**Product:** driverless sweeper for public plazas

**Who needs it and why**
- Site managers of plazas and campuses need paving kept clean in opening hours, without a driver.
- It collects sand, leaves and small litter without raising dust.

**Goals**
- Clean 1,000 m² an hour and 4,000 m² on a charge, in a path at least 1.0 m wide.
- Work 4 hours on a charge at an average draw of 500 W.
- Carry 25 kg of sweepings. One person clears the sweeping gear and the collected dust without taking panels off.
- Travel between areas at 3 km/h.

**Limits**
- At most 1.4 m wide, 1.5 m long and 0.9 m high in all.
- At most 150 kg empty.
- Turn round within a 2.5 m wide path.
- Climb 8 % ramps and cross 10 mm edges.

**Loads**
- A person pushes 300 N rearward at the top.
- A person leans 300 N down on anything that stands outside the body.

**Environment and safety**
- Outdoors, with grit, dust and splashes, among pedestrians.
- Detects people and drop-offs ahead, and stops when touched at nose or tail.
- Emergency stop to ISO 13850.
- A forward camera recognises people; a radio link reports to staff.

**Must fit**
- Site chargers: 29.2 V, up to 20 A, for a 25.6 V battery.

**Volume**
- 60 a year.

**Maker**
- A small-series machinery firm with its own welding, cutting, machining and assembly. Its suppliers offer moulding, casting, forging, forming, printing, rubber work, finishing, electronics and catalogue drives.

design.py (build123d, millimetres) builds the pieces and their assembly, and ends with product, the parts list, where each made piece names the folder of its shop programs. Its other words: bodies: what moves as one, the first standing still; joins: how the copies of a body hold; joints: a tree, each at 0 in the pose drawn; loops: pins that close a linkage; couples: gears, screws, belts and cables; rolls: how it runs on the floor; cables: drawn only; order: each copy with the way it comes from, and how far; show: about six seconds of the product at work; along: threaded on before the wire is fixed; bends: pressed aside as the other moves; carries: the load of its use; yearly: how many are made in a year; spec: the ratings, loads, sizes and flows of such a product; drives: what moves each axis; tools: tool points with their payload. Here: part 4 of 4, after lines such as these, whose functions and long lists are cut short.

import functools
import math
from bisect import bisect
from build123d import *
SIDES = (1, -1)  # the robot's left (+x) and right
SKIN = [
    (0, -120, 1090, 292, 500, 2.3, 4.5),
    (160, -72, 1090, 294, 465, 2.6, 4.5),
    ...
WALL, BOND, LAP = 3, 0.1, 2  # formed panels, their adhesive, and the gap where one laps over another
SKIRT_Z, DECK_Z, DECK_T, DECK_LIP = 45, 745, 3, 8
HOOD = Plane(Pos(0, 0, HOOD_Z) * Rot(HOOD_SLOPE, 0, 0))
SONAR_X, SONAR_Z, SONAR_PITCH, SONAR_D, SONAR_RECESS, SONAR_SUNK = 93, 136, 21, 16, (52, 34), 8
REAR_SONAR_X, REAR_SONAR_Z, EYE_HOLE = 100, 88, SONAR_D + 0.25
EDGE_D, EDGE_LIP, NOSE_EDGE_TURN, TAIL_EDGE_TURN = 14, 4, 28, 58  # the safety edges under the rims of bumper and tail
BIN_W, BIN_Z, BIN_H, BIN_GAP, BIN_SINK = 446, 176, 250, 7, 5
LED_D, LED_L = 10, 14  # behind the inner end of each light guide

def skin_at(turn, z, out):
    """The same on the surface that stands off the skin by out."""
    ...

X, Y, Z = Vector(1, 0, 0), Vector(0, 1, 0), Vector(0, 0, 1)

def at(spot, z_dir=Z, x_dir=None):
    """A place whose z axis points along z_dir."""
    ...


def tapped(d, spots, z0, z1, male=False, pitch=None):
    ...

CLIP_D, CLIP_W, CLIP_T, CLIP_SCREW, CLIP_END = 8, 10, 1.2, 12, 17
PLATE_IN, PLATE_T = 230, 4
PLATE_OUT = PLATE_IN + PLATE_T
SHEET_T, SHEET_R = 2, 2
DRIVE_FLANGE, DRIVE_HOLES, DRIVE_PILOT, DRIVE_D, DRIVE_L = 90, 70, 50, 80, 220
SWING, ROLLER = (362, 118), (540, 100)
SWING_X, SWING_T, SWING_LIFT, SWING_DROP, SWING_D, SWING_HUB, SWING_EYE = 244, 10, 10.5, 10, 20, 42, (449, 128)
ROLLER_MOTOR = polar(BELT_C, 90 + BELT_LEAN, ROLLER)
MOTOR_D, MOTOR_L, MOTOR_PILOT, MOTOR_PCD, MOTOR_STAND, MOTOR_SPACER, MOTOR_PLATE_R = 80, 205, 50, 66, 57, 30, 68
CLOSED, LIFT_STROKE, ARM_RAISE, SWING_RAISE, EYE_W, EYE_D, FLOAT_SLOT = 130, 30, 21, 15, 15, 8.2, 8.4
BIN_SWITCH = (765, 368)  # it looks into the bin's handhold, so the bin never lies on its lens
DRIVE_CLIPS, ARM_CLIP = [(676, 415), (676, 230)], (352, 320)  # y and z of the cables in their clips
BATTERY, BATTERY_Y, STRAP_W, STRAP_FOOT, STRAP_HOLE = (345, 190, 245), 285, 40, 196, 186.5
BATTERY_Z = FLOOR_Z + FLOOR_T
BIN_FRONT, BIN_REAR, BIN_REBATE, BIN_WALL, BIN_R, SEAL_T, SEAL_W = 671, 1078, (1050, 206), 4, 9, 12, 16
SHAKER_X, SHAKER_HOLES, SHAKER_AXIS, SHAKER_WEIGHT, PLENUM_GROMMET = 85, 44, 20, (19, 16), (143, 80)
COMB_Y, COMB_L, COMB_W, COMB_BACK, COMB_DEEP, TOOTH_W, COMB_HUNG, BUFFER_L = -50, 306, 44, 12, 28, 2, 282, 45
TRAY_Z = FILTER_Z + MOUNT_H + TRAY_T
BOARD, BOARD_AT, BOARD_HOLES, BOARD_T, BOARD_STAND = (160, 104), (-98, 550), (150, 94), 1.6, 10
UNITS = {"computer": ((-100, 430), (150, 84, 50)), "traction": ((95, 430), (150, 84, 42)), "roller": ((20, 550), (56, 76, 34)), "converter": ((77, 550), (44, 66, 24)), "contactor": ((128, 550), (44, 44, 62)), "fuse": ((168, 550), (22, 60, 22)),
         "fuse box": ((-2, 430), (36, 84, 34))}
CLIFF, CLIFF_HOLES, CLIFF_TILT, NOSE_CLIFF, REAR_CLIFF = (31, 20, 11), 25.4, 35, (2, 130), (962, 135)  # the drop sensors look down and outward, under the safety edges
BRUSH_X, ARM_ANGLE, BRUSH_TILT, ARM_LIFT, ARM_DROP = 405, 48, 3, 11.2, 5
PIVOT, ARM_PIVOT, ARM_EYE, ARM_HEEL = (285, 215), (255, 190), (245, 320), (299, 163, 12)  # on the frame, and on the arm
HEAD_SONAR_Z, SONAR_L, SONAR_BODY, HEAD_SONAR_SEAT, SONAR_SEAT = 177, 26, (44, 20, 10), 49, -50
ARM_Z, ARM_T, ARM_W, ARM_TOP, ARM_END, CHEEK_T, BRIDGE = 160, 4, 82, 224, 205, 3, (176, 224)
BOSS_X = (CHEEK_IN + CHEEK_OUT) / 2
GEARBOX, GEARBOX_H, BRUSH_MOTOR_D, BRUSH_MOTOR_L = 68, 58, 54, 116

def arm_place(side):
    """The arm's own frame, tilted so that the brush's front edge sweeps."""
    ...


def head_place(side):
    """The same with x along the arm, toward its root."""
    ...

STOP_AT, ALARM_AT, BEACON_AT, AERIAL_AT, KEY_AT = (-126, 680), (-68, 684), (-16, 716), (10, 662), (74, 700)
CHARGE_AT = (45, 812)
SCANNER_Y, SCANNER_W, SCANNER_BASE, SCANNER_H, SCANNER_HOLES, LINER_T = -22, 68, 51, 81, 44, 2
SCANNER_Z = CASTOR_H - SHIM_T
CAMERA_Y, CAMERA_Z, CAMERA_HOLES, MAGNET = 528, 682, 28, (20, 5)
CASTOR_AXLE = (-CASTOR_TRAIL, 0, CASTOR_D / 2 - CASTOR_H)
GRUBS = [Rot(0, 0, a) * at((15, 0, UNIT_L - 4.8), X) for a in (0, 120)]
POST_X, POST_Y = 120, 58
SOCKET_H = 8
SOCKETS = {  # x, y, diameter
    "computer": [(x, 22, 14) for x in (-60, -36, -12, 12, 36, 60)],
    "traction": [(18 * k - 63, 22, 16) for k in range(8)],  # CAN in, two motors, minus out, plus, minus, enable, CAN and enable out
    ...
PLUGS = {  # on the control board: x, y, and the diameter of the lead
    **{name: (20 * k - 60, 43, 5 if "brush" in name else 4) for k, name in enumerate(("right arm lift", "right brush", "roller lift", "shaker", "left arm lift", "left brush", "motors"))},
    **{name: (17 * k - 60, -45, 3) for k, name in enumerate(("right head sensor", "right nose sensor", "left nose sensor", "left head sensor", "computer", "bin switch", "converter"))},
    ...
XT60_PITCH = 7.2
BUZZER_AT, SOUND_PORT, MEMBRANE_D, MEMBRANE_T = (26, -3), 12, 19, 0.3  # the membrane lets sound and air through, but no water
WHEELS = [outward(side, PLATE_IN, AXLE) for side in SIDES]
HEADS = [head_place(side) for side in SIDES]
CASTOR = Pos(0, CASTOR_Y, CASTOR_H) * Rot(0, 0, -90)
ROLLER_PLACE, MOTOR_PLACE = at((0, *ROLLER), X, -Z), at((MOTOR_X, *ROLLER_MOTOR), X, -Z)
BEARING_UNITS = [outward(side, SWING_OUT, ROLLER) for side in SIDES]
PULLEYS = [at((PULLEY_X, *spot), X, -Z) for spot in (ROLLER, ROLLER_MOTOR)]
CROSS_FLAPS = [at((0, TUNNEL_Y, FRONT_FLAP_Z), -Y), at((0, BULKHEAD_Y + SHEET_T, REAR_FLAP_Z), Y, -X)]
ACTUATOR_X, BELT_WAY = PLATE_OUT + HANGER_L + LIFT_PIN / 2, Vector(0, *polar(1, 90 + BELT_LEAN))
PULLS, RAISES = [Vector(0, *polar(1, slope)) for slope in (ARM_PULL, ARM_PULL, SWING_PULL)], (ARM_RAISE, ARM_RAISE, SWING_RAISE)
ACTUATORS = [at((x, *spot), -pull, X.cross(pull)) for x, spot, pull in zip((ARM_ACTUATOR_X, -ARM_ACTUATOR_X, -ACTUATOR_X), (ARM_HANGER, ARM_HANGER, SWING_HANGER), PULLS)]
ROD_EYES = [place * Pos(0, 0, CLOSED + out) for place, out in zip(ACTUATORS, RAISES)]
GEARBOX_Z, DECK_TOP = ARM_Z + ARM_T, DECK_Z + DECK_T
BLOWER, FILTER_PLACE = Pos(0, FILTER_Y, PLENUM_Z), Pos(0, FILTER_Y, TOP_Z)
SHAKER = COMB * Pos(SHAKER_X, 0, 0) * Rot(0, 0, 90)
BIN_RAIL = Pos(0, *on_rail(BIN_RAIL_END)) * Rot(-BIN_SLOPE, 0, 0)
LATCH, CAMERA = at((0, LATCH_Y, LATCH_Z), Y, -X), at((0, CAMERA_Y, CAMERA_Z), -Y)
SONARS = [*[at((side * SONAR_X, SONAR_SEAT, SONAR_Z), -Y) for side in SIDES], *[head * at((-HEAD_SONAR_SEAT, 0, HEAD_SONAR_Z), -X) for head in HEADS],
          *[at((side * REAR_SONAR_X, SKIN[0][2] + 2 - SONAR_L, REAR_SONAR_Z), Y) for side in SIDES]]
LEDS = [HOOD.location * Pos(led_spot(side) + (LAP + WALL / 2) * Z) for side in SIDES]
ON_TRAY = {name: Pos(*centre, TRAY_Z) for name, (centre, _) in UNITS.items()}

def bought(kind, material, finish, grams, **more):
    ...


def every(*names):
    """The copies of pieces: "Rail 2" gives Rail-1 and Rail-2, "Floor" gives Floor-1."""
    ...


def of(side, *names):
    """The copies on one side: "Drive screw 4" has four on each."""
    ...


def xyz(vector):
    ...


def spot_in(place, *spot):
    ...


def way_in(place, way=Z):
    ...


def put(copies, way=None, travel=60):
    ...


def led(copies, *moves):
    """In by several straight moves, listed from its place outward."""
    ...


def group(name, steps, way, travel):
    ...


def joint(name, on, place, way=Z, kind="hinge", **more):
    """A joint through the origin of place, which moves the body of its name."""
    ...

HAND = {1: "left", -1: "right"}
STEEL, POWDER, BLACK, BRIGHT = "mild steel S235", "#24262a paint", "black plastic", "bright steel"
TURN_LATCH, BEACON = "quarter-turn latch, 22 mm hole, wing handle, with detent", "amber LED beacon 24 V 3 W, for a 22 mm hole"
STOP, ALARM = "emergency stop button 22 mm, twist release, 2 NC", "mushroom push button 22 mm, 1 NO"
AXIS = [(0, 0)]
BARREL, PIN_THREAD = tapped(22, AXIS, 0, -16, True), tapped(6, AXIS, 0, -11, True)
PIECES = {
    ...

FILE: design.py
    "Contactor": bought("sealed contactor 100 A, coil 24 V 3 W, with a mirror contact", "PBT", BLACK, 220),
    "Main fuse": bought("covered fuse block with an 80 A main fuse and a 5 A tap, 32 V", "PBT", BLACK, 60),
    "Fuse box": bought("sealed fuse box, 32 V, with fuses of 50, 40 and 20 A", "PBT", BLACK, 140),
    "Sound vent": bought(f"self-adhesive acoustic vent membrane, {MEMBRANE_D} round, IP67", "PET", "white plastic", 0.1),
    "Drop sensor": bought("photoelectric sensor 24 V with background suppression, 300 mm, IP67, two holes at 25.4", "PBT", BLACK, 12),
    **{f"{end} safety edge": bought(f"pressure-sensitive safety edge {EDGE_D} round, with a bonding lip and an 8.2 kilohm end resistor", "rubber EPDM", "black rubber", grams) for end, grams in (("Nose", 70), ("Tail", 190))},
    "Standoff": bought("brass board pillar M3, 10 high, with a stud of 6", "brass", "brass", 2, threads=tapped(3, AXIS, 0, -6, True) + tapped(3, AXIS, BOARD_STAND, BOARD_STAND - 7)),
    "Laser scanner": bought("planar laser scanner 12 V 4 W, 20 m, IP65", "PC", "#101114 plastic", 350, threads=tapped(4, [(side * SCANNER_HOLES / 2, 0) for side in SIDES], 0, 9)),
    "Ultrasonic sensor": bought("sealed ultrasonic range sensor 5 V, 40 kHz, two transducers", "aluminium", "aluminium", 25),
    "Camera": bought("USB camera 5 V 1 W, wide angle", "aluminium", "black paint", 70, threads=tapped(4, [(side * CAMERA_HOLES / 2, 0) for side in SIDES], 0, 8)),
    "Lamp": bought("LED lamp 10 mm, 24 V 20 mA, cyan, with leads", "PC", "clear", 2),
    "Stop ring": bought("self-adhesive yellow ring for an emergency stop, 30 x 60, 0.5 thick", "PET", "#f2c400 plastic", 1.5),
    "Stop button": bought(STOP, "PA6", "#f2c400 plastic", 45, threads=BARREL),
    "Stop button head": bought(STOP, "PA6", "#c8141c plastic", 10),
    "Alarm button": bought(ALARM, "PA6", "#d8d8d4 plastic", 35, threads=BARREL),
    "Alarm button head": bought(ALARM, "PA6", "#2f62a8 plastic", 10),
    "Beacon": bought(BEACON, "PC", "#f0a040 plastic", 90, threads=BARREL),
    "Key switch": bought("key-operated main switch 24 V 5 A, 22 mm hole", "zinc", "chrome", 60, threads=BARREL),
    "Charging socket": bought("panel charging socket 22 mm, 30 V 20 A, with cap and a contact that the plug opens", "PA6", "#d8d8d4 plastic", 30, threads=BARREL),
    "Aerial": bought("stub aerial for radio and satellite navigation, M12 stud", "ABS", BLACK, 40, threads=tapped(12, AXIS, 0, -16, True)),
}

ARM_LIFTS = [(f"{HAND[side]} arm lift", HAND[side] + " arm") for side in SIDES]
LIFTS = [*ARM_LIFTS, ("roller lift", "swing")]
BODIES = {
    "frame": [],
    "castor": every("Castor fork"),
    "castor wheel": every("Castor wheel"),
    "swing": every("Swing shaft", "Drive swing arm", "Lift swing arm", "Spring pin 2", "Bearing unit 2", "Bearing screw 4", "Roller motor", "Motor plate", "Motor screw 4", "Motor spacer 3",
                   "Tension washer 3", "Tension screw 3", "Belt", "Guard spacer 2", "Belt guard", "Guard screw 2", "Swing shim 2"),
    "swing float": ["Swing pin-1", "Pin washer-1", "Pin washer-2", "Lock nut-3"],
    "roller": every("Roller shaft", "Left roller brush 2", "Right roller brush 2", "Roller screw 8", "Bearing unit ring 2", "Grub screw 4") + of(1, "Pulley", "Pulley key", "Pulley screw"),
    "roller drive": every("Roller motor shaft") + of(-1, "Pulley", "Pulley key", "Pulley screw"),
    "fan": every("Impeller"),
    "shaker": every("Shaker weight"),
    "latch": every("Latch handle", "Latch cam", "Cam screw"),
    "bin": every("Bin"),
}
JOINTS = [
    joint("castor", "frame", CASTOR),
    joint("castor wheel", "castor", CASTOR * Pos(CASTOR_AXLE), Y),
    joint("swing", "frame", at((0, *SWING), X), range=[-SWING_DROP, SWING_LIFT]),
    joint("roller drive", "swing", MOTOR_PLACE, -Z),
    joint("roller", "swing", ROLLER_PLACE, -Z),
    joint("fan", "frame", BLOWER),
    joint("shaker", "frame", SHAKER * Pos(0, 0, SHAKER_AXIS), X),
    joint("latch", "frame", LATCH, range=[0, 90], holds_by=["Latch-1", "Latch handle-1"]),
    joint("bin", "frame", BIN_RAIL, Y, "slide", range=[0, SKIN[0][2] - BIN_FRONT], comes_out=True, after={"latch": 90}),
]
DRIVES = [
    {"joint": "roller drive", "by": ["Roller motor-1", "Roller motor shaft-1"], "rated": 4.6, "peak": 9.6, "speed": 2250},
    {"joint": "fan", "by": ["Blower-1", "Impeller-1"], "rated": 0.6, "peak": 1.2, "speed": 18000},
    {"joint": "shaker", "by": ["Shaker-1", "Shaker weight-1"], "rated": 0.04, "peak": 0.1, "speed": 18000},
]
LOOPS = []
for side, wheel, head, walls in zip(SIDES, WHEELS, HEADS, ("Left", "Right")):
    hand = HAND[side]
    BODIES[f"{hand} wheel"] = of(side, "Drive shaft", "Wheel key", "Wheel centre", "Tyre", "Wheel washer", "Wheel screw")
    BODIES[f"{hand} arm"] = [*every(f"{walls} outer wall", f"{walls} inner wall"), f"Ultrasonic sensor-{3 + (side < 0)}",
                             *of(side, "Arm floor", "Arm bridge", "Pivot pin", "Pivot shim", "Pivot circlip", "Arm cover", "Arm lid", "Cover buffer", "Cover screw 6", "Spindle housing", "Shaft seal", "Bearing outer ring 2", "Brush motor", "Head screw 4")]
    BODIES[f"{hand} arm float"] = of(side, "Rod pin", "Pin sleeve", "Lock nut")
    BODIES[f"{hand} brush"] = of(side, "Spindle", "Bearing inner ring 2", "Spindle circlip", "Spindle key 2", "Brush motor sleeve", "Brush hub", "Hub washer", "Hub screw", "Brush disc", "Bristles", "Disc screw 3")
    JOINTS += [
        joint(f"{hand} wheel", "frame", wheel, side * Z),
        joint(f"{hand} arm", "frame", at((side * BOSS_X, *PIVOT), -X), range=[-ARM_DROP, ARM_LIFT]),
        joint(f"{hand} brush", f"{hand} arm", head * Pos(0, 0, ARM_Z), -side * Z),
    ]
    DRIVES += [
        {"joint": f"{hand} wheel", "by": of(side, "Drive motor", "Drive shaft"), "rated": 19, "peak": 45, "speed": 516, "brake": True},
        {"joint": f"{hand} brush", "by": of(side, "Brush motor", "Brush motor sleeve"), "rated": 4.3, "peak": 6.4, "speed": 600},
    ]
for k, ((lift, link), place, eye, up) in enumerate(zip(LIFTS, ACTUATORS, ROD_EYES, RAISES), 1):
    BODIES[f"{lift} case"], BODIES[lift] = [f"Actuator-{k}"], [f"Actuator rod-{k}"]
    JOINTS += [joint(f"{lift} case", "frame", place, Y), joint(lift, f"{lift} case", place, -Z, "slide", range=[up - LIFT_STROKE, up], after={f"{link} float.slide": 0}),
               joint(f"{link} float", link, eye, Z, "turn-slide", about=[1, 0, 0], range=[0, LIFT_STROKE], holds_by="load", after={lift: up - LIFT_STROKE})]  # the ground moves it
    DRIVES.append({"joint": lift, "by": [f"Actuator-{k}", f"Actuator rod-{k}"], "rated": 1500, "peak": 1800, "speed": 5, "brake": True})  # its screw locks itself
    LOOPS.append({"between": [lift, f"{link} float"], "at": xyz(eye.position), "axis": [1, 0, 0]})


def joins(kind, base, *others):
    return [[other, base, kind] for other in others]


JOINS = [
    *joins("weld", "Floor-1", *every("Side plate 2", "Rail 2", "Nose tube", "Castor pad", "Battery stop 2", "Tunnel", "Rail stub 2", "Boss stay 2")),
    *joins("weld", "Top plate-1", *every("Side plate 2", "Cross tube", "Bulkhead", "Hoop 2", "Filter rod 2")),
    *joins("weld", "Cross tube-2", *every("Bin rail 2", "Latch bracket"), "Outrigger-5", "Outrigger-6"),
    *joins("weld", "Hoop-1", "Deck tab-1", "Deck tab-3"),
    *joins("weld", "Hoop-2", "Deck tab-2", "Deck tab-4"),
    *joins("press", "Floor-1", *every("Strap nut 2")),
    *joins("press", "Top plate-1", *every("Isolator nut 4", "Filter nut 4")),
    *joins("press", "Shaker comb-1", *every("Shaker nut 2")),
    *joins("glue", "Board cover-1", "Cover gasket-1", "Gland sheet-1", "Sound vent-1"),
    *joins("glue", "Deck-1", "Deck seal-1", "Stop ring-1"),
    *joins("press", "Tunnel-1", *of(1, "Flap nut 3")),
    *joins("press", "Bulkhead-1", *of(-1, "Flap nut 3")),
    *joins("press", "Swing shaft-1", *every("Spring pin 2")),
    ["Spring pin-1", "Drive swing arm-1", "press"],
    ["Spring pin-2", "Lift swing arm-1", "press"],
    ["Hanger boss-1", "Side plate-2", "weld"],
    ["Battery pad-1", "Battery strap-1", "glue"],
    *joins("press", "Plenum-1", *every("Blower nut 3")),
    *joins("glue", "Top plate-1", "Top seal-1", "Plenum seal-1"),
    *joins("glue", "Bulkhead-1", "Mouth seal-1"),
    *joins("glue", "Bumper-1", *every("Scanner housing", "Left bumper foot", "Right bumper foot", "Nose safety edge")),
    *joins("glue", "Scanner housing-1", *every("Ultrasonic sensor 2")),
    *joins("glue", "Tail-1", *every("Left tail foot", "Right tail foot", "Tail head", "Tail safety edge"), "Ultrasonic sensor-5", "Ultrasonic sensor-6"),
    *joins("glue", "Hood-1", *every("Hood seal", "Edging", "Visor", "Left light guide", "Right light guide", "Camera bracket", "Hood post", "Lamp 2")),
    ["Hood magnet-1", "Hood post-1", "glue"],
    ["Hood magnet-1", "Battery strap-1", "magnet"],
]
FEET = ["Left bumper foot"] * 2 + ["Right bumper foot"] * 2 + ["Left front foot", "Left rear foot", "Right front foot", "Right rear foot", "Left tail foot", "Right tail foot"]
# the inserts are melted in with a hot tip
JOINS += [[f"Foot insert-{k}", f"{foot}-1", "press"] for k, foot in enumerate(FEET, 1)]
JOINS += [[f"Head insert-{k}", f"{head}-1", "press"] for k, head in enumerate(("Left flank head", "Right flank head", "Tail head", "Camera bracket", "Camera bracket"), 1)]
for side, hand in zip(SIDES, ("Left", "Right")):
    plate, arm_boss_copy, swing_boss_copy, floor_copy, bridge, housing_copy, spindle_copy = of(side, "Side plate", "Arm boss", "Swing boss", "Arm floor", "Arm bridge", "Spindle housing", "Spindle")
    JOINS += [
        *joins("weld", plate, *every("Cross tube 3", "Tunnel", "Bulkhead"), *of(side, "Bin rail", "Outrigger 2", "Arm boss", "Swing boss", "Rail stub", "Arm hanger boss")),
        *joins("weld", *of(side, "Rail", "Rail stub"), "Castor pad-1"),
        [*of(side, "Boss stay"), arm_boss_copy, "weld"],
        *[[wall, other, "weld"] for wall in every(f"{hand} outer wall", f"{hand} inner wall") for other in (floor_copy, bridge)],
        *joins("press", arm_boss_copy, *of(side, "Arm bush 2")),
        *joins("press", swing_boss_copy, *of(side, "Swing bush")),
        *joins("press", housing_copy, *of(side, "Shaft seal")),
        *joins("press", spindle_copy, *of(side, "Bearing inner ring 2")),
        [*of(side, "Spindle circlip"), spindle_copy, "snap"],
        [*of(side, "Pivot circlip", "Pivot pin"), "snap"],
        [f"Ultrasonic sensor-{3 + (side < 0)}", *of(side, "Arm cover"), "glue"],
        [*of(side, "Cover buffer", "Arm cover"), "glue"],
        *joins("glue", f"{hand} flank-1", *every(f"{hand} front foot", f"{hand} rear foot", f"{hand} flank head")),
    ]


def frame_steps():
    """The sheets get their clinch nuts under the press before they are welded in."""
    clinched = lambda name, nuts, way: [put(f"{name}-1"), put(nuts, way, 12)]
    steps = [*clinched("Floor", every("Strap nut 2"), -Z), put(every("Rail 2"), -Z), put("Castor pad-1", -Z), put(every("Nose tube", "Rail stub 2"), -Z), put(every("Battery stop 2", "Boss stay 2"), Z)]
    steps += group("tunnel", clinched("Tunnel", of(1, "Flap nut 3"), Y), Y, 300)
    steps += [put(of(side, "Side plate"), side * X) for side in SIDES]
    steps += [put(every("Cross tube 3"), Z, 450), {"group": "bulkhead", "steps": clinched("Bulkhead", of(-1, "Flap nut 3"), -Y)}, led("@bulkhead", 10 * Y, 450 * Z)]
    steps += [led(of(side, "Bin rail"), -side * 10 * X, 300 * Z) for side in SIDES]
    steps += [*group("top plate", [*clinched("Top plate", every("Isolator nut 4"), -Z), put(every("Filter nut 4"), Z, 12)], Z, 60), put(["Outrigger-5", "Outrigger-6"], -Z), put("Latch bracket-1", Y)]
    steps += [put(of(side, "Outrigger 2", "Arm boss", "Swing boss", "Arm hanger boss"), side * X, 90) for side in SIDES]
    steps += [put("Hanger boss-1", -X), put(every("Hoop 2", "Filter rod 2"), Z), put(every("Deck tab 4"), Z)]
    return steps + [put("Top seal-1", -Z, 30), put("Mouth seal-1", Y, 30), put("Plenum seal-1", Z, 20)]


def wheel_steps(side):
    out = side * X
    return [put(of(side, "Drive motor", "Drive shaft"), -Z, 150), put(of(side, "Drive screw 4"), out), put(of(side, "Wheel key"), Y, 20), put(of(side, "Wheel centre", "Tyre"), out, 80),
            put(of(side, "Wheel washer"), out), put(of(side, "Wheel screw"), out)]


def clip_steps(side):
    clips, screws = of(side, "Cable clip 3"), of(side, "Clip screw 3")
    return [put(of(side, "Oval grommet") + clips[:2], side * X, 20), put(screws[:2], side * X, 20), put(clips[2], -side * X, 20), put(screws[2], -side * X, 20)]


def roller_steps():
    steps = [put(of(side, "Swing bush"), side * X) for side in SIDES] + [put("Swing shaft-1", X, 540)] + [put(of(side, "Swing shim"), side * X) for side in SIDES]
    for side, arm, flap, place in zip(SIDES, ("Drive swing arm-1", "Lift swing arm-1"), ("Front flap-1", "Cross flap-1"), CROSS_FLAPS):
        steps += [put(of(side, name), side * X) for name in ("Side flap", "Side strip", "Side flap screw 3")]
        steps += [put(copies, way_in(place), 15) for copies in (flap, of(side, "Cross strip"), of(side, "Cross flap screw 3"))]
        steps += [put(arm, side * X), put(of(side, "Spring pin"), Z, 50)]
        steps += [put(of(side, "Bearing unit", "Bearing unit ring"), side * X), put(of(side, "Bearing screw 2"), side * X)]
    steps += [put("Swing pin-1", X, 60), put("Left roller brush-1", -Z, 220), put("Right roller brush-1", -Z, 220), put("Roller shaft-1", X, 640), led(of(1, "Roller screw 4"), 130 * Z, 650 * Y)]
    steps += [put("Left roller brush-2", -Z, 120), put("Right roller brush-2", -Z, 120), put(of(-1, "Roller screw 4"), -Z, 120)]
    steps += [put(copy, way_in(unit * grub), 10) for copy, (unit, grub) in zip(every("Grub screw 4"), [(unit, grub) for unit in BEARING_UNITS for grub in GRUBS])]
    motor = [put(every("Roller motor", "Roller motor shaft")), put("Motor plate-1", X), put(every("Motor screw 4"), X)]
    steps += [put(every("Motor spacer 3", "Guard spacer 2"), X), *group("roller motor", motor, X, 250), put(every("Tension washer 3"), X), put(every("Tension screw 3"), X)]
    steps += [put(every("Pulley key 2"), -Z, 10), put(every("Pulley 2"), X), put(every("Pulley screw 2"), way_in(PULLEYS[0], Y), 80), {"put": ["Belt-1"], "in_place": "wound"}]
    steps += [put("Belt guard-1", X), put(every("Guard screw 2"), X), put("Pin washer-1", -X), put(["Actuator-3", "Actuator rod-3"], -X), put("Pin washer-2", -X)]
    return steps + [put(["Lift pin-3", "Lock nut-3"], -X)]


def arm_steps(side):
    hand, head = HAND[side].title(), head_place(side)
    up, along, out = Vector(way_in(head)), Vector(way_in(head, X)), side * X
    (outer_1, outer_2), (inner_1, inner_2), (hub_key, motor_key) = of(side, "Bearing outer ring 2"), of(side, "Bearing inner ring 2"), of(side, "Spindle key 2")
    spindle_steps = [put(of(side, "Spindle")), put([outer_1, inner_1], up, 80), put([outer_2, inner_2], up, 80), put(of(side, "Spindle circlip"), up)]
    housing_steps = [put(of(side, "Spindle housing")), put(of(side, "Shaft seal"), up), *group(f"{hand} spindle", spindle_steps, up, 80), put([hub_key, motor_key], along, 15)]
    cover_steps = [put(of(side, "Arm cover")), put(f"Ultrasonic sensor-{3 + (side < 0)}", along, 40), put(of(side, "Cover buffer"), -up, 100)]
    steps = [put(of(side, "Arm floor")), put(every(f"{hand} outer wall", f"{hand} inner wall"), up), put(of(side, "Arm bridge"), up), *group(f"{hand} housing", housing_steps, -up, 60)]
    steps += [put(of(side, "Brush motor", "Brush motor sleeve"), up, 80), put(of(side, "Head screw 4"), -up), *[put(of(side, name), -up) for name in ("Brush hub", "Hub washer", "Hub screw")]]
    steps += [*group(f"{hand} cover", cover_steps, up, 110), put(of(side, "Arm lid"), up), put(of(side, "Cover screw 6"), up)]
    outer_bush, inner_bush = of(side, "Arm bush 2")
    fitting = [put(outer_bush, out, 20), put(inner_bush, -out, 20), put(of(side, "Actuator", "Actuator rod"), out, 100), put(of(side, "Lift pin"), out), *group(f"{hand} arm", steps, -Y, 300)]
    return fitting + [put(of(side, "Pivot shim"), out, 20), put(of(side, "Pivot pin", "Rod pin"), out, 110), put(of(side, "Pin sleeve"), -out, 20), put(of(side, "Pivot circlip", "Lock nut"), -out, 15)]


def air_steps():
    """The filter comes last, through the bin's bay, as it does in service."""
    comb = [put("Shaker comb-1"), put(every("Shaker nut 2"), -Z, 40), put(every("Shaker", "Shaker weight"), Z), put(every("Shaker screw 2", "Comb buffer 2"), Z), put(of(1, "Buffer screw 2"), -Z, 40)]
    plenum = [put("Plenum-1"), put(every("Blower nut 3"), -Z, 10), put("Grommet-1", Z, 15), *group("comb", comb, -Z, 110), put(of(-1, "Buffer screw 2"), Z, 20)]
    return [put(every("Filter spacer 2"), Z, 125), {"group": "plenum", "steps": plenum}, led("@plenum", 112 * Z, 350 * Y), put(every("Wing nut 2"), Z, 25), put(every("Blower", "Impeller"), Z, 25),
            put(every("Blower screw 3"), Z, 20), led("Filter-1", -80 * Z, 400 * Y), put(every("Filter screw 4"), -Z, 25)]


def sensor_steps():
    sensors, screws = every("Drop sensor 4"), every("Drop sensor screw 8")
    steps = [*group("scanner bracket", [put("Scanner bracket-1"), put(every("Levelling shim 4"), Z, 10)], -Z, 160), put(every("Bracket screw 4"), -Z)]
    for k, side in enumerate(2 * SIDES):
        steps += [put(sensors[k], side * X, 20), put(screws[2 * k:2 * k + 2], side * X, 20)]
    return steps


def electric_steps():
    tray = [put("Tray-1"), put(every("Computer", "Traction driver", "Roller driver", "Converter", "Contactor", "Main fuse", "Fuse box", "Standoff 4"), Z), put(every("Unit screw 14", "Control board"), Z), put(every("Board screw 4"), Z)]
    tray += [*group("board cover", [put("Board cover-1"), put("Cover gasket-1", -Z, 10), put("Gland sheet-1", Z, 10), put("Sound vent-1", Z, 10)], Z, 60), put(every("Board cover screw 4"), Z)]
    return [put("Battery-1", Z, 320), {"group": "strap", "steps": [put("Battery strap-1"), put("Battery pad-1", -Z, 20)]}, led("@strap", 5 * Z, -50 * Y, 280 * Z), put(every("Strap screw 2", "Isolator 4"), Z, 30), *group("tray", tray, Z, 30), put(every("Tray screw 4"), Z, 30), put("Bin switch-1", X)]


def skin_steps():
    """The deck stays on, with its wiring, when the panels come off."""
    inserts, screws, heads, deck_screws, normal = every("Foot insert 10"), every("Foot screw 10"), every("Head insert 5"), every("Deck screw 9"), HOOD.z_dir
    recess = [put("Scanner housing-1"), put(every("Ultrasonic sensor 2"), Y, 40)]
    bumper = [put("Bumper-1"), *group("recess", recess, Y, 100), put(every("Left bumper foot", "Right bumper foot"), Y), put(inserts[:4], -Z, 15), led("Nose safety edge-1", 8 * Y, -30 * Z)]
    deck = [put("Deck-1"), put("Deck seal-1", -Z, 10), put("Stop ring-1", Z, 10), *[put(every(*names), Z) for names in (("Stop button", "Stop button head"), ("Alarm button", "Alarm button head"), ("Beacon", "Key switch", "Charging socket", "Aerial"))], put(every("Panel nut 5", "Aerial nut"), -Z)]
    steps = [put("Bin-1", way_in(BIN_RAIL, Y), 450), put(every("Latch nut", "Latch cam"), -Z, 80), put(every("Latch", "Latch handle"), Y), put("Cam screw-1", -Y, 15)]
    steps += [*group("deck", deck, Z, 80), put(deck_screws[:4], Z), *group("bumper", bumper, -Y, 400), put(screws[:4], -Z), led("Laser scanner-1", 5 * Z, -140 * Y), put(every("Scanner screw 2"), -Z)]
    for k, (side, hand) in enumerate(zip(SIDES, ("Left", "Right"))):
        feet = slice(4 + 2 * k, 6 + 2 * k)
        flank = [put(f"{hand} flank-1"), put(every(f"{hand} front foot", f"{hand} rear foot", f"{hand} flank head"), -side * X), put(inserts[feet], -Z, 15), put(heads[k], Z, 15)]
        steps += [*group(f"{hand} flank", flank, side * X, 300), put(screws[feet], -Z)]
    tail = [put("Tail-1"), put(every("Left tail foot", "Right tail foot", "Tail head"), -Y), put(inserts[8:], -Z, 15), put(heads[2], Z, 15), put(every("Ultrasonic sensor 6")[4:], -Y, 40), led("Tail safety edge-1", -8 * Y, -30 * Z)]
    steps += [*group("tail", tail, Y, 350), put(screws[8:], -Z)]
    bracket_steps = [put("Camera bracket-1"), put(heads[3:], Z, 15), put("Camera-1", -Y, 20), put(every("Camera screw 2"), Y, 20)]
    hood = [put("Hood-1"), put("Hood seal-1", -normal, 30), put("Edging-1", -normal, 30), put(every("Visor", "Left light guide", "Right light guide"), normal), put(every("Lamp 2", "Hood post"), -normal), put("Hood magnet-1", -Z, 15), *group("camera", bracket_steps, -normal, 80)]
    return [*steps, {"group": "hood", "steps": hood}, led("@hood", -60 * Y, 400 * Z), put(deck_screws[4:], Z)]


ORDER = [*frame_steps(), put(every("Castor plate", "Castor fork", "Castor wheel"), -Z), put(every("Castor screw 4"), -Z, 160), *sensor_steps(), *roller_steps(), *clip_steps(1), *clip_steps(-1), *wheel_steps(1), *wheel_steps(-1), *arm_steps(1), *arm_steps(-1), *air_steps(), *electric_steps(), *skin_steps()]
for side, head in zip(SIDES, HEADS):
    ORDER += [put(of(side, "Brush disc", "Bristles"), way_in(head, -Z), 30), put(of(side, "Disc screw 3"), way_in(head, -Z), 30)]


def cable(d, *corners, finish="black rubber", ends_on="frame", last=0):
    """A cable along straight runs with round corners; its last corners, so many of them, are carried by the body that it ends on."""
    corners = [Vector(c) for c in corners]
    ways = [(b - a).normalized() for a, b in zip(corners, corners[1:])]
    body = lambda k: ends_on if k >= len(corners) - last else "frame"
    through = [(body(0), corners[0], ways[0])]
    for k, (before, after) in enumerate(zip(ways, ways[1:]), 1):
        back = max(CABLE_BEND * d * math.tan(math.radians(before.get_angle(after)) / 2), 2 * d)
        through += [(body(k), corners[k] - before * back, before), (body(k), corners[k] + after * back, after)]
    through.append((body(len(ways)), corners[-1], ways[-1]))
    return {"d": d, "finish": finish, "through": [[on, [round(v, 1) for v in spot], xyz(way)] for on, spot, way in through]}

def socket(name, k):
    return Vector(spot_in(ON_TRAY[name], *SOCKETS[name][k][:2], UNITS[name][1][2] + SOCKET_H))


def plug(name):
    return Vector(*BOARD_AT, TRAY_Z + BOARD_STAND + BOARD_T) + Vector(PLUGS[name][:2])


def lead(name, z, *corners, **more):
    """From a plug on the board, up through its cover to the height z, and on."""
    return cable(PLUGS[name][2], *rising(plug(name), z), *corners, **more)


def rising(spot, z):
    return [spot, (spot.X, spot.Y, z)]


def hop(d, start, end, z, **more):
    """Up or down from one socket to the height z, across, and into the other."""
    return cable(d, *rising(start, z), *rising(end, z)[::-1], **more)


def on_side(side, *spots):
    return [(side * x, y, z) for x, y, z in spots]


def in_arm(side, *spots):
    return [spot_in(arm_place(side), side * x, y, z) for x, y, z in spots]


def in_head(side, *spots):
    return [spot_in(head_place(side), x, side * y, z) for x, y, z in spots]


def under_deck(spot, depth):
    return Vector(*spot, DECK_TOP - depth)


CABLE_BEND, IN_CLIP, RED, GREY = 3.5, CLIP_D / 2 + CLIP_T, "red rubber", "grey rubber"
POSTS = [Vector(x, BATTERY_Y + POST_Y, BATTERY_Z + BATTERY[2] + 12) for x in (POST_X, -POST_X, 0)]
# Supply rails
#   battery, 25.6 V (29.2 V on charge), 100 A for a minute: 80 A fuse, contactor, fuse box (16 mm2); the minus goes to the traction driver, and on to the roller driver (10 mm2) and the board (2.5 mm2)
#   charging, 29.2 V 20 A from the socket on the deck to the battery's fused port (2 x 2.5 mm2)
#   drives, 24 V behind the contactor, each branch on its own fuse: traction driver 2 x 22 A peak (50 A, 10 mm2), roller driver 18 + 16 A peak (40 A, 6 mm2), the board's motors 16.6 A peak (20 A, 2.5 mm2, XT60)
#   control, 24 V 3 A from the 5 A tap, behind the key switch: contactor coil, lamps, beacon, drop sensors, converter; 12 V 5 A from it: computer and scanner; 5 V 0.5 A on the board: controller and ultrasonic sensors
# Drivers and inputs
#   drive motors, their encoders and brakes: traction driver, one hybrid cable each; the brakes close without power
#   roller motor and blower, with their Hall sensors: roller driver; the computer's CAN bus runs to the traction driver and on to it, in one lead with the enable line
#   brush motors (5 A peak each) and shaker (0.6 A): MOSFETs on the board; three actuators (2 A each): bridges on the board; their own end switches stop them
#   scanner, camera and aerial: computer; six ultrasonic sensors, four drop sensors, both safety edges, alarm button and bin switch: board, which has a serial link to the computer
#   stop button, first contact, and the charging socket's contact: in series with the key switch and the contactor's coil, so either cuts all drives
#   stop button, second contact, in series with a MOSFET that follows the contactor's coil: the enable line of both drivers, the brush MOSFETs and the bridges
#   the board won't start if the drives' rail or the mirror contact shows a weld; it switches the precharge on only until the contactor has closed
#   a safety edge, a drop sensor or the bin switch makes it open the contactor and the enable line, so the brakes close
# Between the clips that are drawn, the cables are tied into looms every 150 mm
CABLES = [
    cable(8, *rising(POSTS[0], 500), (196, 400, 560), *rising(socket("fuse", 0), 560)[::-1], finish=RED),
    hop(8, socket("fuse", 1), socket("contactor", 0), 580, finish=RED),
    hop(8, socket("contactor", 1), socket("fuse box", 0), 600, finish=RED),
    hop(7, socket("fuse box", 1), socket("traction", 4), 560, finish=RED),
    hop(6, socket("fuse box", 2), socket("roller", 5), 576, finish=RED),
    hop(4, socket("fuse box", 3), plug("motors") + XT60_PITCH / 2 * X, 540, finish=RED),
    hop(8, POSTS[1], socket("traction", 5), 545),
    hop(7, socket("traction", 3), socket("roller", 3), 545),
    hop(4, socket("roller", 2), plug("motors") - XT60_PITCH / 2 * X, 528),
    hop(3, socket("fuse", 2), plug("control"), 612, finish=RED),
    hop(3, plug("converter"), socket("converter", 0), 556),
    hop(4, socket("converter", 1), socket("computer", 4), 590),
    hop(3, plug("coil"), socket("contactor", 2), 620),
    hop(3, plug("enable"), socket("traction", 6), 630, finish=GREY),
    hop(4, socket("computer", 5), socket("traction", 0), 540, finish=GREY),
    hop(4, socket("traction", 7), socket("roller", 4), 534, finish=GREY),
    hop(3, socket("computer", 3), plug("computer"), 540, finish=GREY),
    cable(7, *rising(socket("roller", 0), 540), (-10, 636, 540), (-10, 636, 415), (-10, 540, 415), (-10, *ROLLER_MOTOR), spot_in(MOTOR_PLACE, 0, 0, -MOTOR_L - 12), ends_on="swing", last=2),
    cable(7, *rising(socket("roller", 1), 605), spot_in(BLOWER, 0, -110, 105), spot_in(BLOWER, 0, -50, 105)),
    lead("shaker", 552, (-60, 645, 552), (143, 655, 590), *[spot_in(BLOWER, *PLENUM_GROMMET, z) for z in (40, SHAKER_AXIS - SHEET_T - BUFFER_L)], spot_in(SHAKER, 70, 0, SHAKER_AXIS), spot_in(SHAKER, 26, 0, SHAKER_AXIS)),
    lead("roller lift", 526, (-250, 560, 526), (-ACTUATOR_X, 500, 420), *[spot_in(ACTUATORS[2], -34, 0, z) for z in (-30, 6)], ends_on="roller lift case", last=2),
    lead("bin switch", 615, (150, 690, 615), (236, 720, 560), (300, 720, 440), (300, *BIN_SWITCH), (PLATE_OUT + 40, *BIN_SWITCH), finish=GREY),
    cable(5, *rising(socket("computer", 0), 549), (-168, 350, 505), (-190, 320, 435), (-190, 225, 395), (-184, 160, 215), (0, 140, 215), (0, 100, SCANNER_Z + SCANNER_BASE / 2), (0, SCANNER_Y + SCANNER_W / 2 + 12, SCANNER_Z + SCANNER_BASE / 2), finish=GREY),
    hop(3, socket("computer", 1), Vector(spot_in(CAMERA, 0, -18, 12)), 625, finish=GREY),
    hop(3, socket("computer", 2), under_deck(AERIAL_AT, 16), 640, finish=GREY),
    hop(3, plug("stop"), under_deck(STOP_AT, 46), 650),
    hop(3, under_deck(STOP_AT, 46) + 5 * Y, under_deck(CHARGE_AT, 26) - 7 * X, 688),
    hop(3, plug("alarm"), under_deck(ALARM_AT, 46), 632),
    hop(3, plug("key"), under_deck(KEY_AT, 46), 668),
    lead("beacon", 610, (-60, 620, 678), *rising(under_deck(BEACON_AT, 22), 678)[::-1]),
    cable(8, *rising(under_deck(CHARGE_AT, 26), 692), (45, 600, 692), *rising(POSTS[2], 570)[::-1]),
    lead("nose edge", 530, (-200, 470, 530), (-186, 345, 480), (-182, 318, 418), (-182, 225, 376), (-178, 150, 195), (-126, 75, 195), (-121, -2, 192), (-128, -12, 100), (-128, -50, 85), skin_at(-21, SKIRT_Z + EDGE_D, -WALL - EDGE_LIP / 2), finish=GREY),
    lead("tail edge", 570, (150, 640, 566), (198, 660, 480), (198, 880, 470), (248, 920, 462), (248, 1000, 380), (248, 1030, 110), (225, 1045, 90), skin_at(148, SKIRT_Z + EDGE_D, -WALL - EDGE_LIP / 2), finish=GREY),
]
for k, side in enumerate(SIDES):
    hand, across = HAND[side], 8 * k
    CABLES += [
        cable(8, *rising(socket("traction", 2 - k), 572 + 14 * k), *on_side(side, (120, 644, 610), (PLATE_OUT + IN_CLIP, DRIVE_CLIPS[0][0], 540), (PLATE_OUT + IN_CLIP, DRIVE_CLIPS[1][0], 200), (243, 676, 139), (208, 728, 87), (100, 690, 125)), spot_in(WHEELS[k], -DRIVE_D / 2 - 10, 0, -130)),
        lead(f"{hand} brush", 596, *on_side(side, (150, 400, 580), (PLATE_IN - IN_CLIP, ARM_CLIP[0] + 1.5, 500), (PLATE_IN - IN_CLIP, ARM_CLIP[0] + 1.5, 285)), *in_arm(side, (-188, 250, 228), (-180, 198, 200)),
             *in_head(side, (205, 0, GEARBOX_Z + GEARBOX_H / 2), (GEARBOX / 2 + BRUSH_MOTOR_L + 9, 0, GEARBOX_Z + GEARBOX_H / 2)), ends_on=f"{hand} arm", last=4),
        lead(f"{hand} head sensor", 563, *on_side(side, (140, 385, 570), (PLATE_IN - IN_CLIP, ARM_CLIP[0] - 2.5, 490), (PLATE_IN - IN_CLIP, ARM_CLIP[0] - 2.5, 297)), *in_arm(side, (-196, 245, 232), (-190, 190, 214)),
             *in_head(side, (150, 28, 216), (62, 30, 218), (42, 30, 227), (-44, 30, 227), (-43, 12, 207), (-43, 12, HEAD_SONAR_Z + SONAR_BODY[1] / 2)), ends_on=f"{hand} arm", last=7, finish=GREY),
        lead(f"{hand} arm lift", 566, *on_side(side, (190, 480, 566), (232, 385, 500), (296, 345, 410), (296, 345, 250), (294, 390, 212)), *[spot_in(ACTUATORS[k], -34, 0, z) for z in (-22, 6)], ends_on=f"{hand} arm lift case", last=2),
        lead(f"{hand} nose sensor", 552, *on_side(side, (110, 345, 552), (182, 318, 440), (182, 225, 386), (182, 150, 205), (120, 75, 200), (116, -10, 200), (108, SONAR_SEAT + 5, 172), (108, SONAR_SEAT + 5, SONAR_Z + SONAR_BODY[1] / 2)), finish=GREY),
        lead(f"{hand} nose drop", 557, *on_side(side, (116, 348, 557), (186, 318, 445), (186, 225, 382), (186, 146, 200), (116, 75, 190), (109, NOSE_CLIFF[0], 190), (109, NOSE_CLIFF[0], NOSE_CLIFF[1] + 3.7)), finish=GREY),
        lead(f"{hand} rear drop", 575, *on_side(side, (150, 640, 572), (190, 660, 480), (190, 880, 470), (240, 925, 458), (240, 975, 380), (240, REAR_CLIFF[0], 200), (240, REAR_CLIFF[0], REAR_CLIFF[1] + 3.7)), finish=GREY),
        lead(f"{hand} rear sensor", 580, *on_side(side, (150, 640, 578), (194, 660, 480), (194, 880, 470), (244, 922, 460), (244, 990, 380), (244, 1026, 100), (REAR_SONAR_X, 1026, REAR_SONAR_Z)), spot_in(SONARS[4 + k], 0, 0, -SONAR_BODY[2]), finish=GREY),
        lead(f"{hand} lamp", 545 + across, (-170, 480, 545 + across), (-150, 400, 545 + across), spot_in(LEDS[k], 0, 0, -LED_L - 30), spot_in(LEDS[k], 0, 0, -LED_L)),
    ]


def lifts(raised):
    """All three brushes up, or on the ground with the actuators run out along their slots."""
    return {name: value for (lift, link), up in zip(LIFTS, RAISES) for name, value in ((lift, up if raised else up - LIFT_STROKE), (f"{link} float.slide", 0 if raised else LIFT_STROKE - up))}


def sweeping(seconds, **more):
    return {"left brush": 600 * seconds, "right brush": 600 * seconds, "roller drive": 2250 * seconds, "fan": 1800 * seconds, **more}


product = {
    "name": "Driverless plaza sweeper",
    "yearly": 60,
    "pieces": PIECES,
    "bodies": BODIES,
    "joins": JOINS,
    "joints": JOINTS,
    "loops": LOOPS,
    "couples": [{"follows": "roller", "drive": "roller drive", "between": ["Pulley-1", "Pulley-2"], "belt": "Belt-1"}],
    "bends": [[copy, "Bumper-1"] for copy in every("Bristles 2")],  # lifted and at rest, their tips lie about 20 against the bumper's corners
    "rolls": {"along": [0, -1, 0], "wheels": [["left wheel", "Tyre-1"], ["right wheel", "Tyre-2"], ["castor wheel", "Castor wheel-1"]]},
    "drives": DRIVES,
    "tools": [{"on": "Bin-1", "at": [0, (BIN_FRONT + BIN_REAR) / 2, BIN_Z + BIN_H / 3], "payload_kg": 25}],
    "carries": [{"on": ["Bin-1"], "newtons": 250}],
    "cables": CABLES,
    "order": ORDER,
    "show": [
        {"move": lifts(True), "seconds": 1},
        {"move": {"roll": 200}, "seconds": 0.8},
        {"move": dict.fromkeys(lifts(True), 0), "seconds": 0.8},
        {"move": lifts(False), "seconds": 0.4},
        {"light": True, "seconds": 0.3},
        {"move": sweeping(2.5, roll=750), "seconds": 2.5, "steady": True},
        {"move": {"shaker": 1800}, "seconds": 0.6, "steady": True},
    ],
    "spec": {"grams": 120000, "volts": 25.6, "watts": 500, "run_hours": 4,
             "loads": [{"on": "Spindle housing-1", "newtons": 300, "way": [0, 0, -1]}, {"on": "Deck-1", "newtons": 300, "way": [0, 1, 0]}]},
}
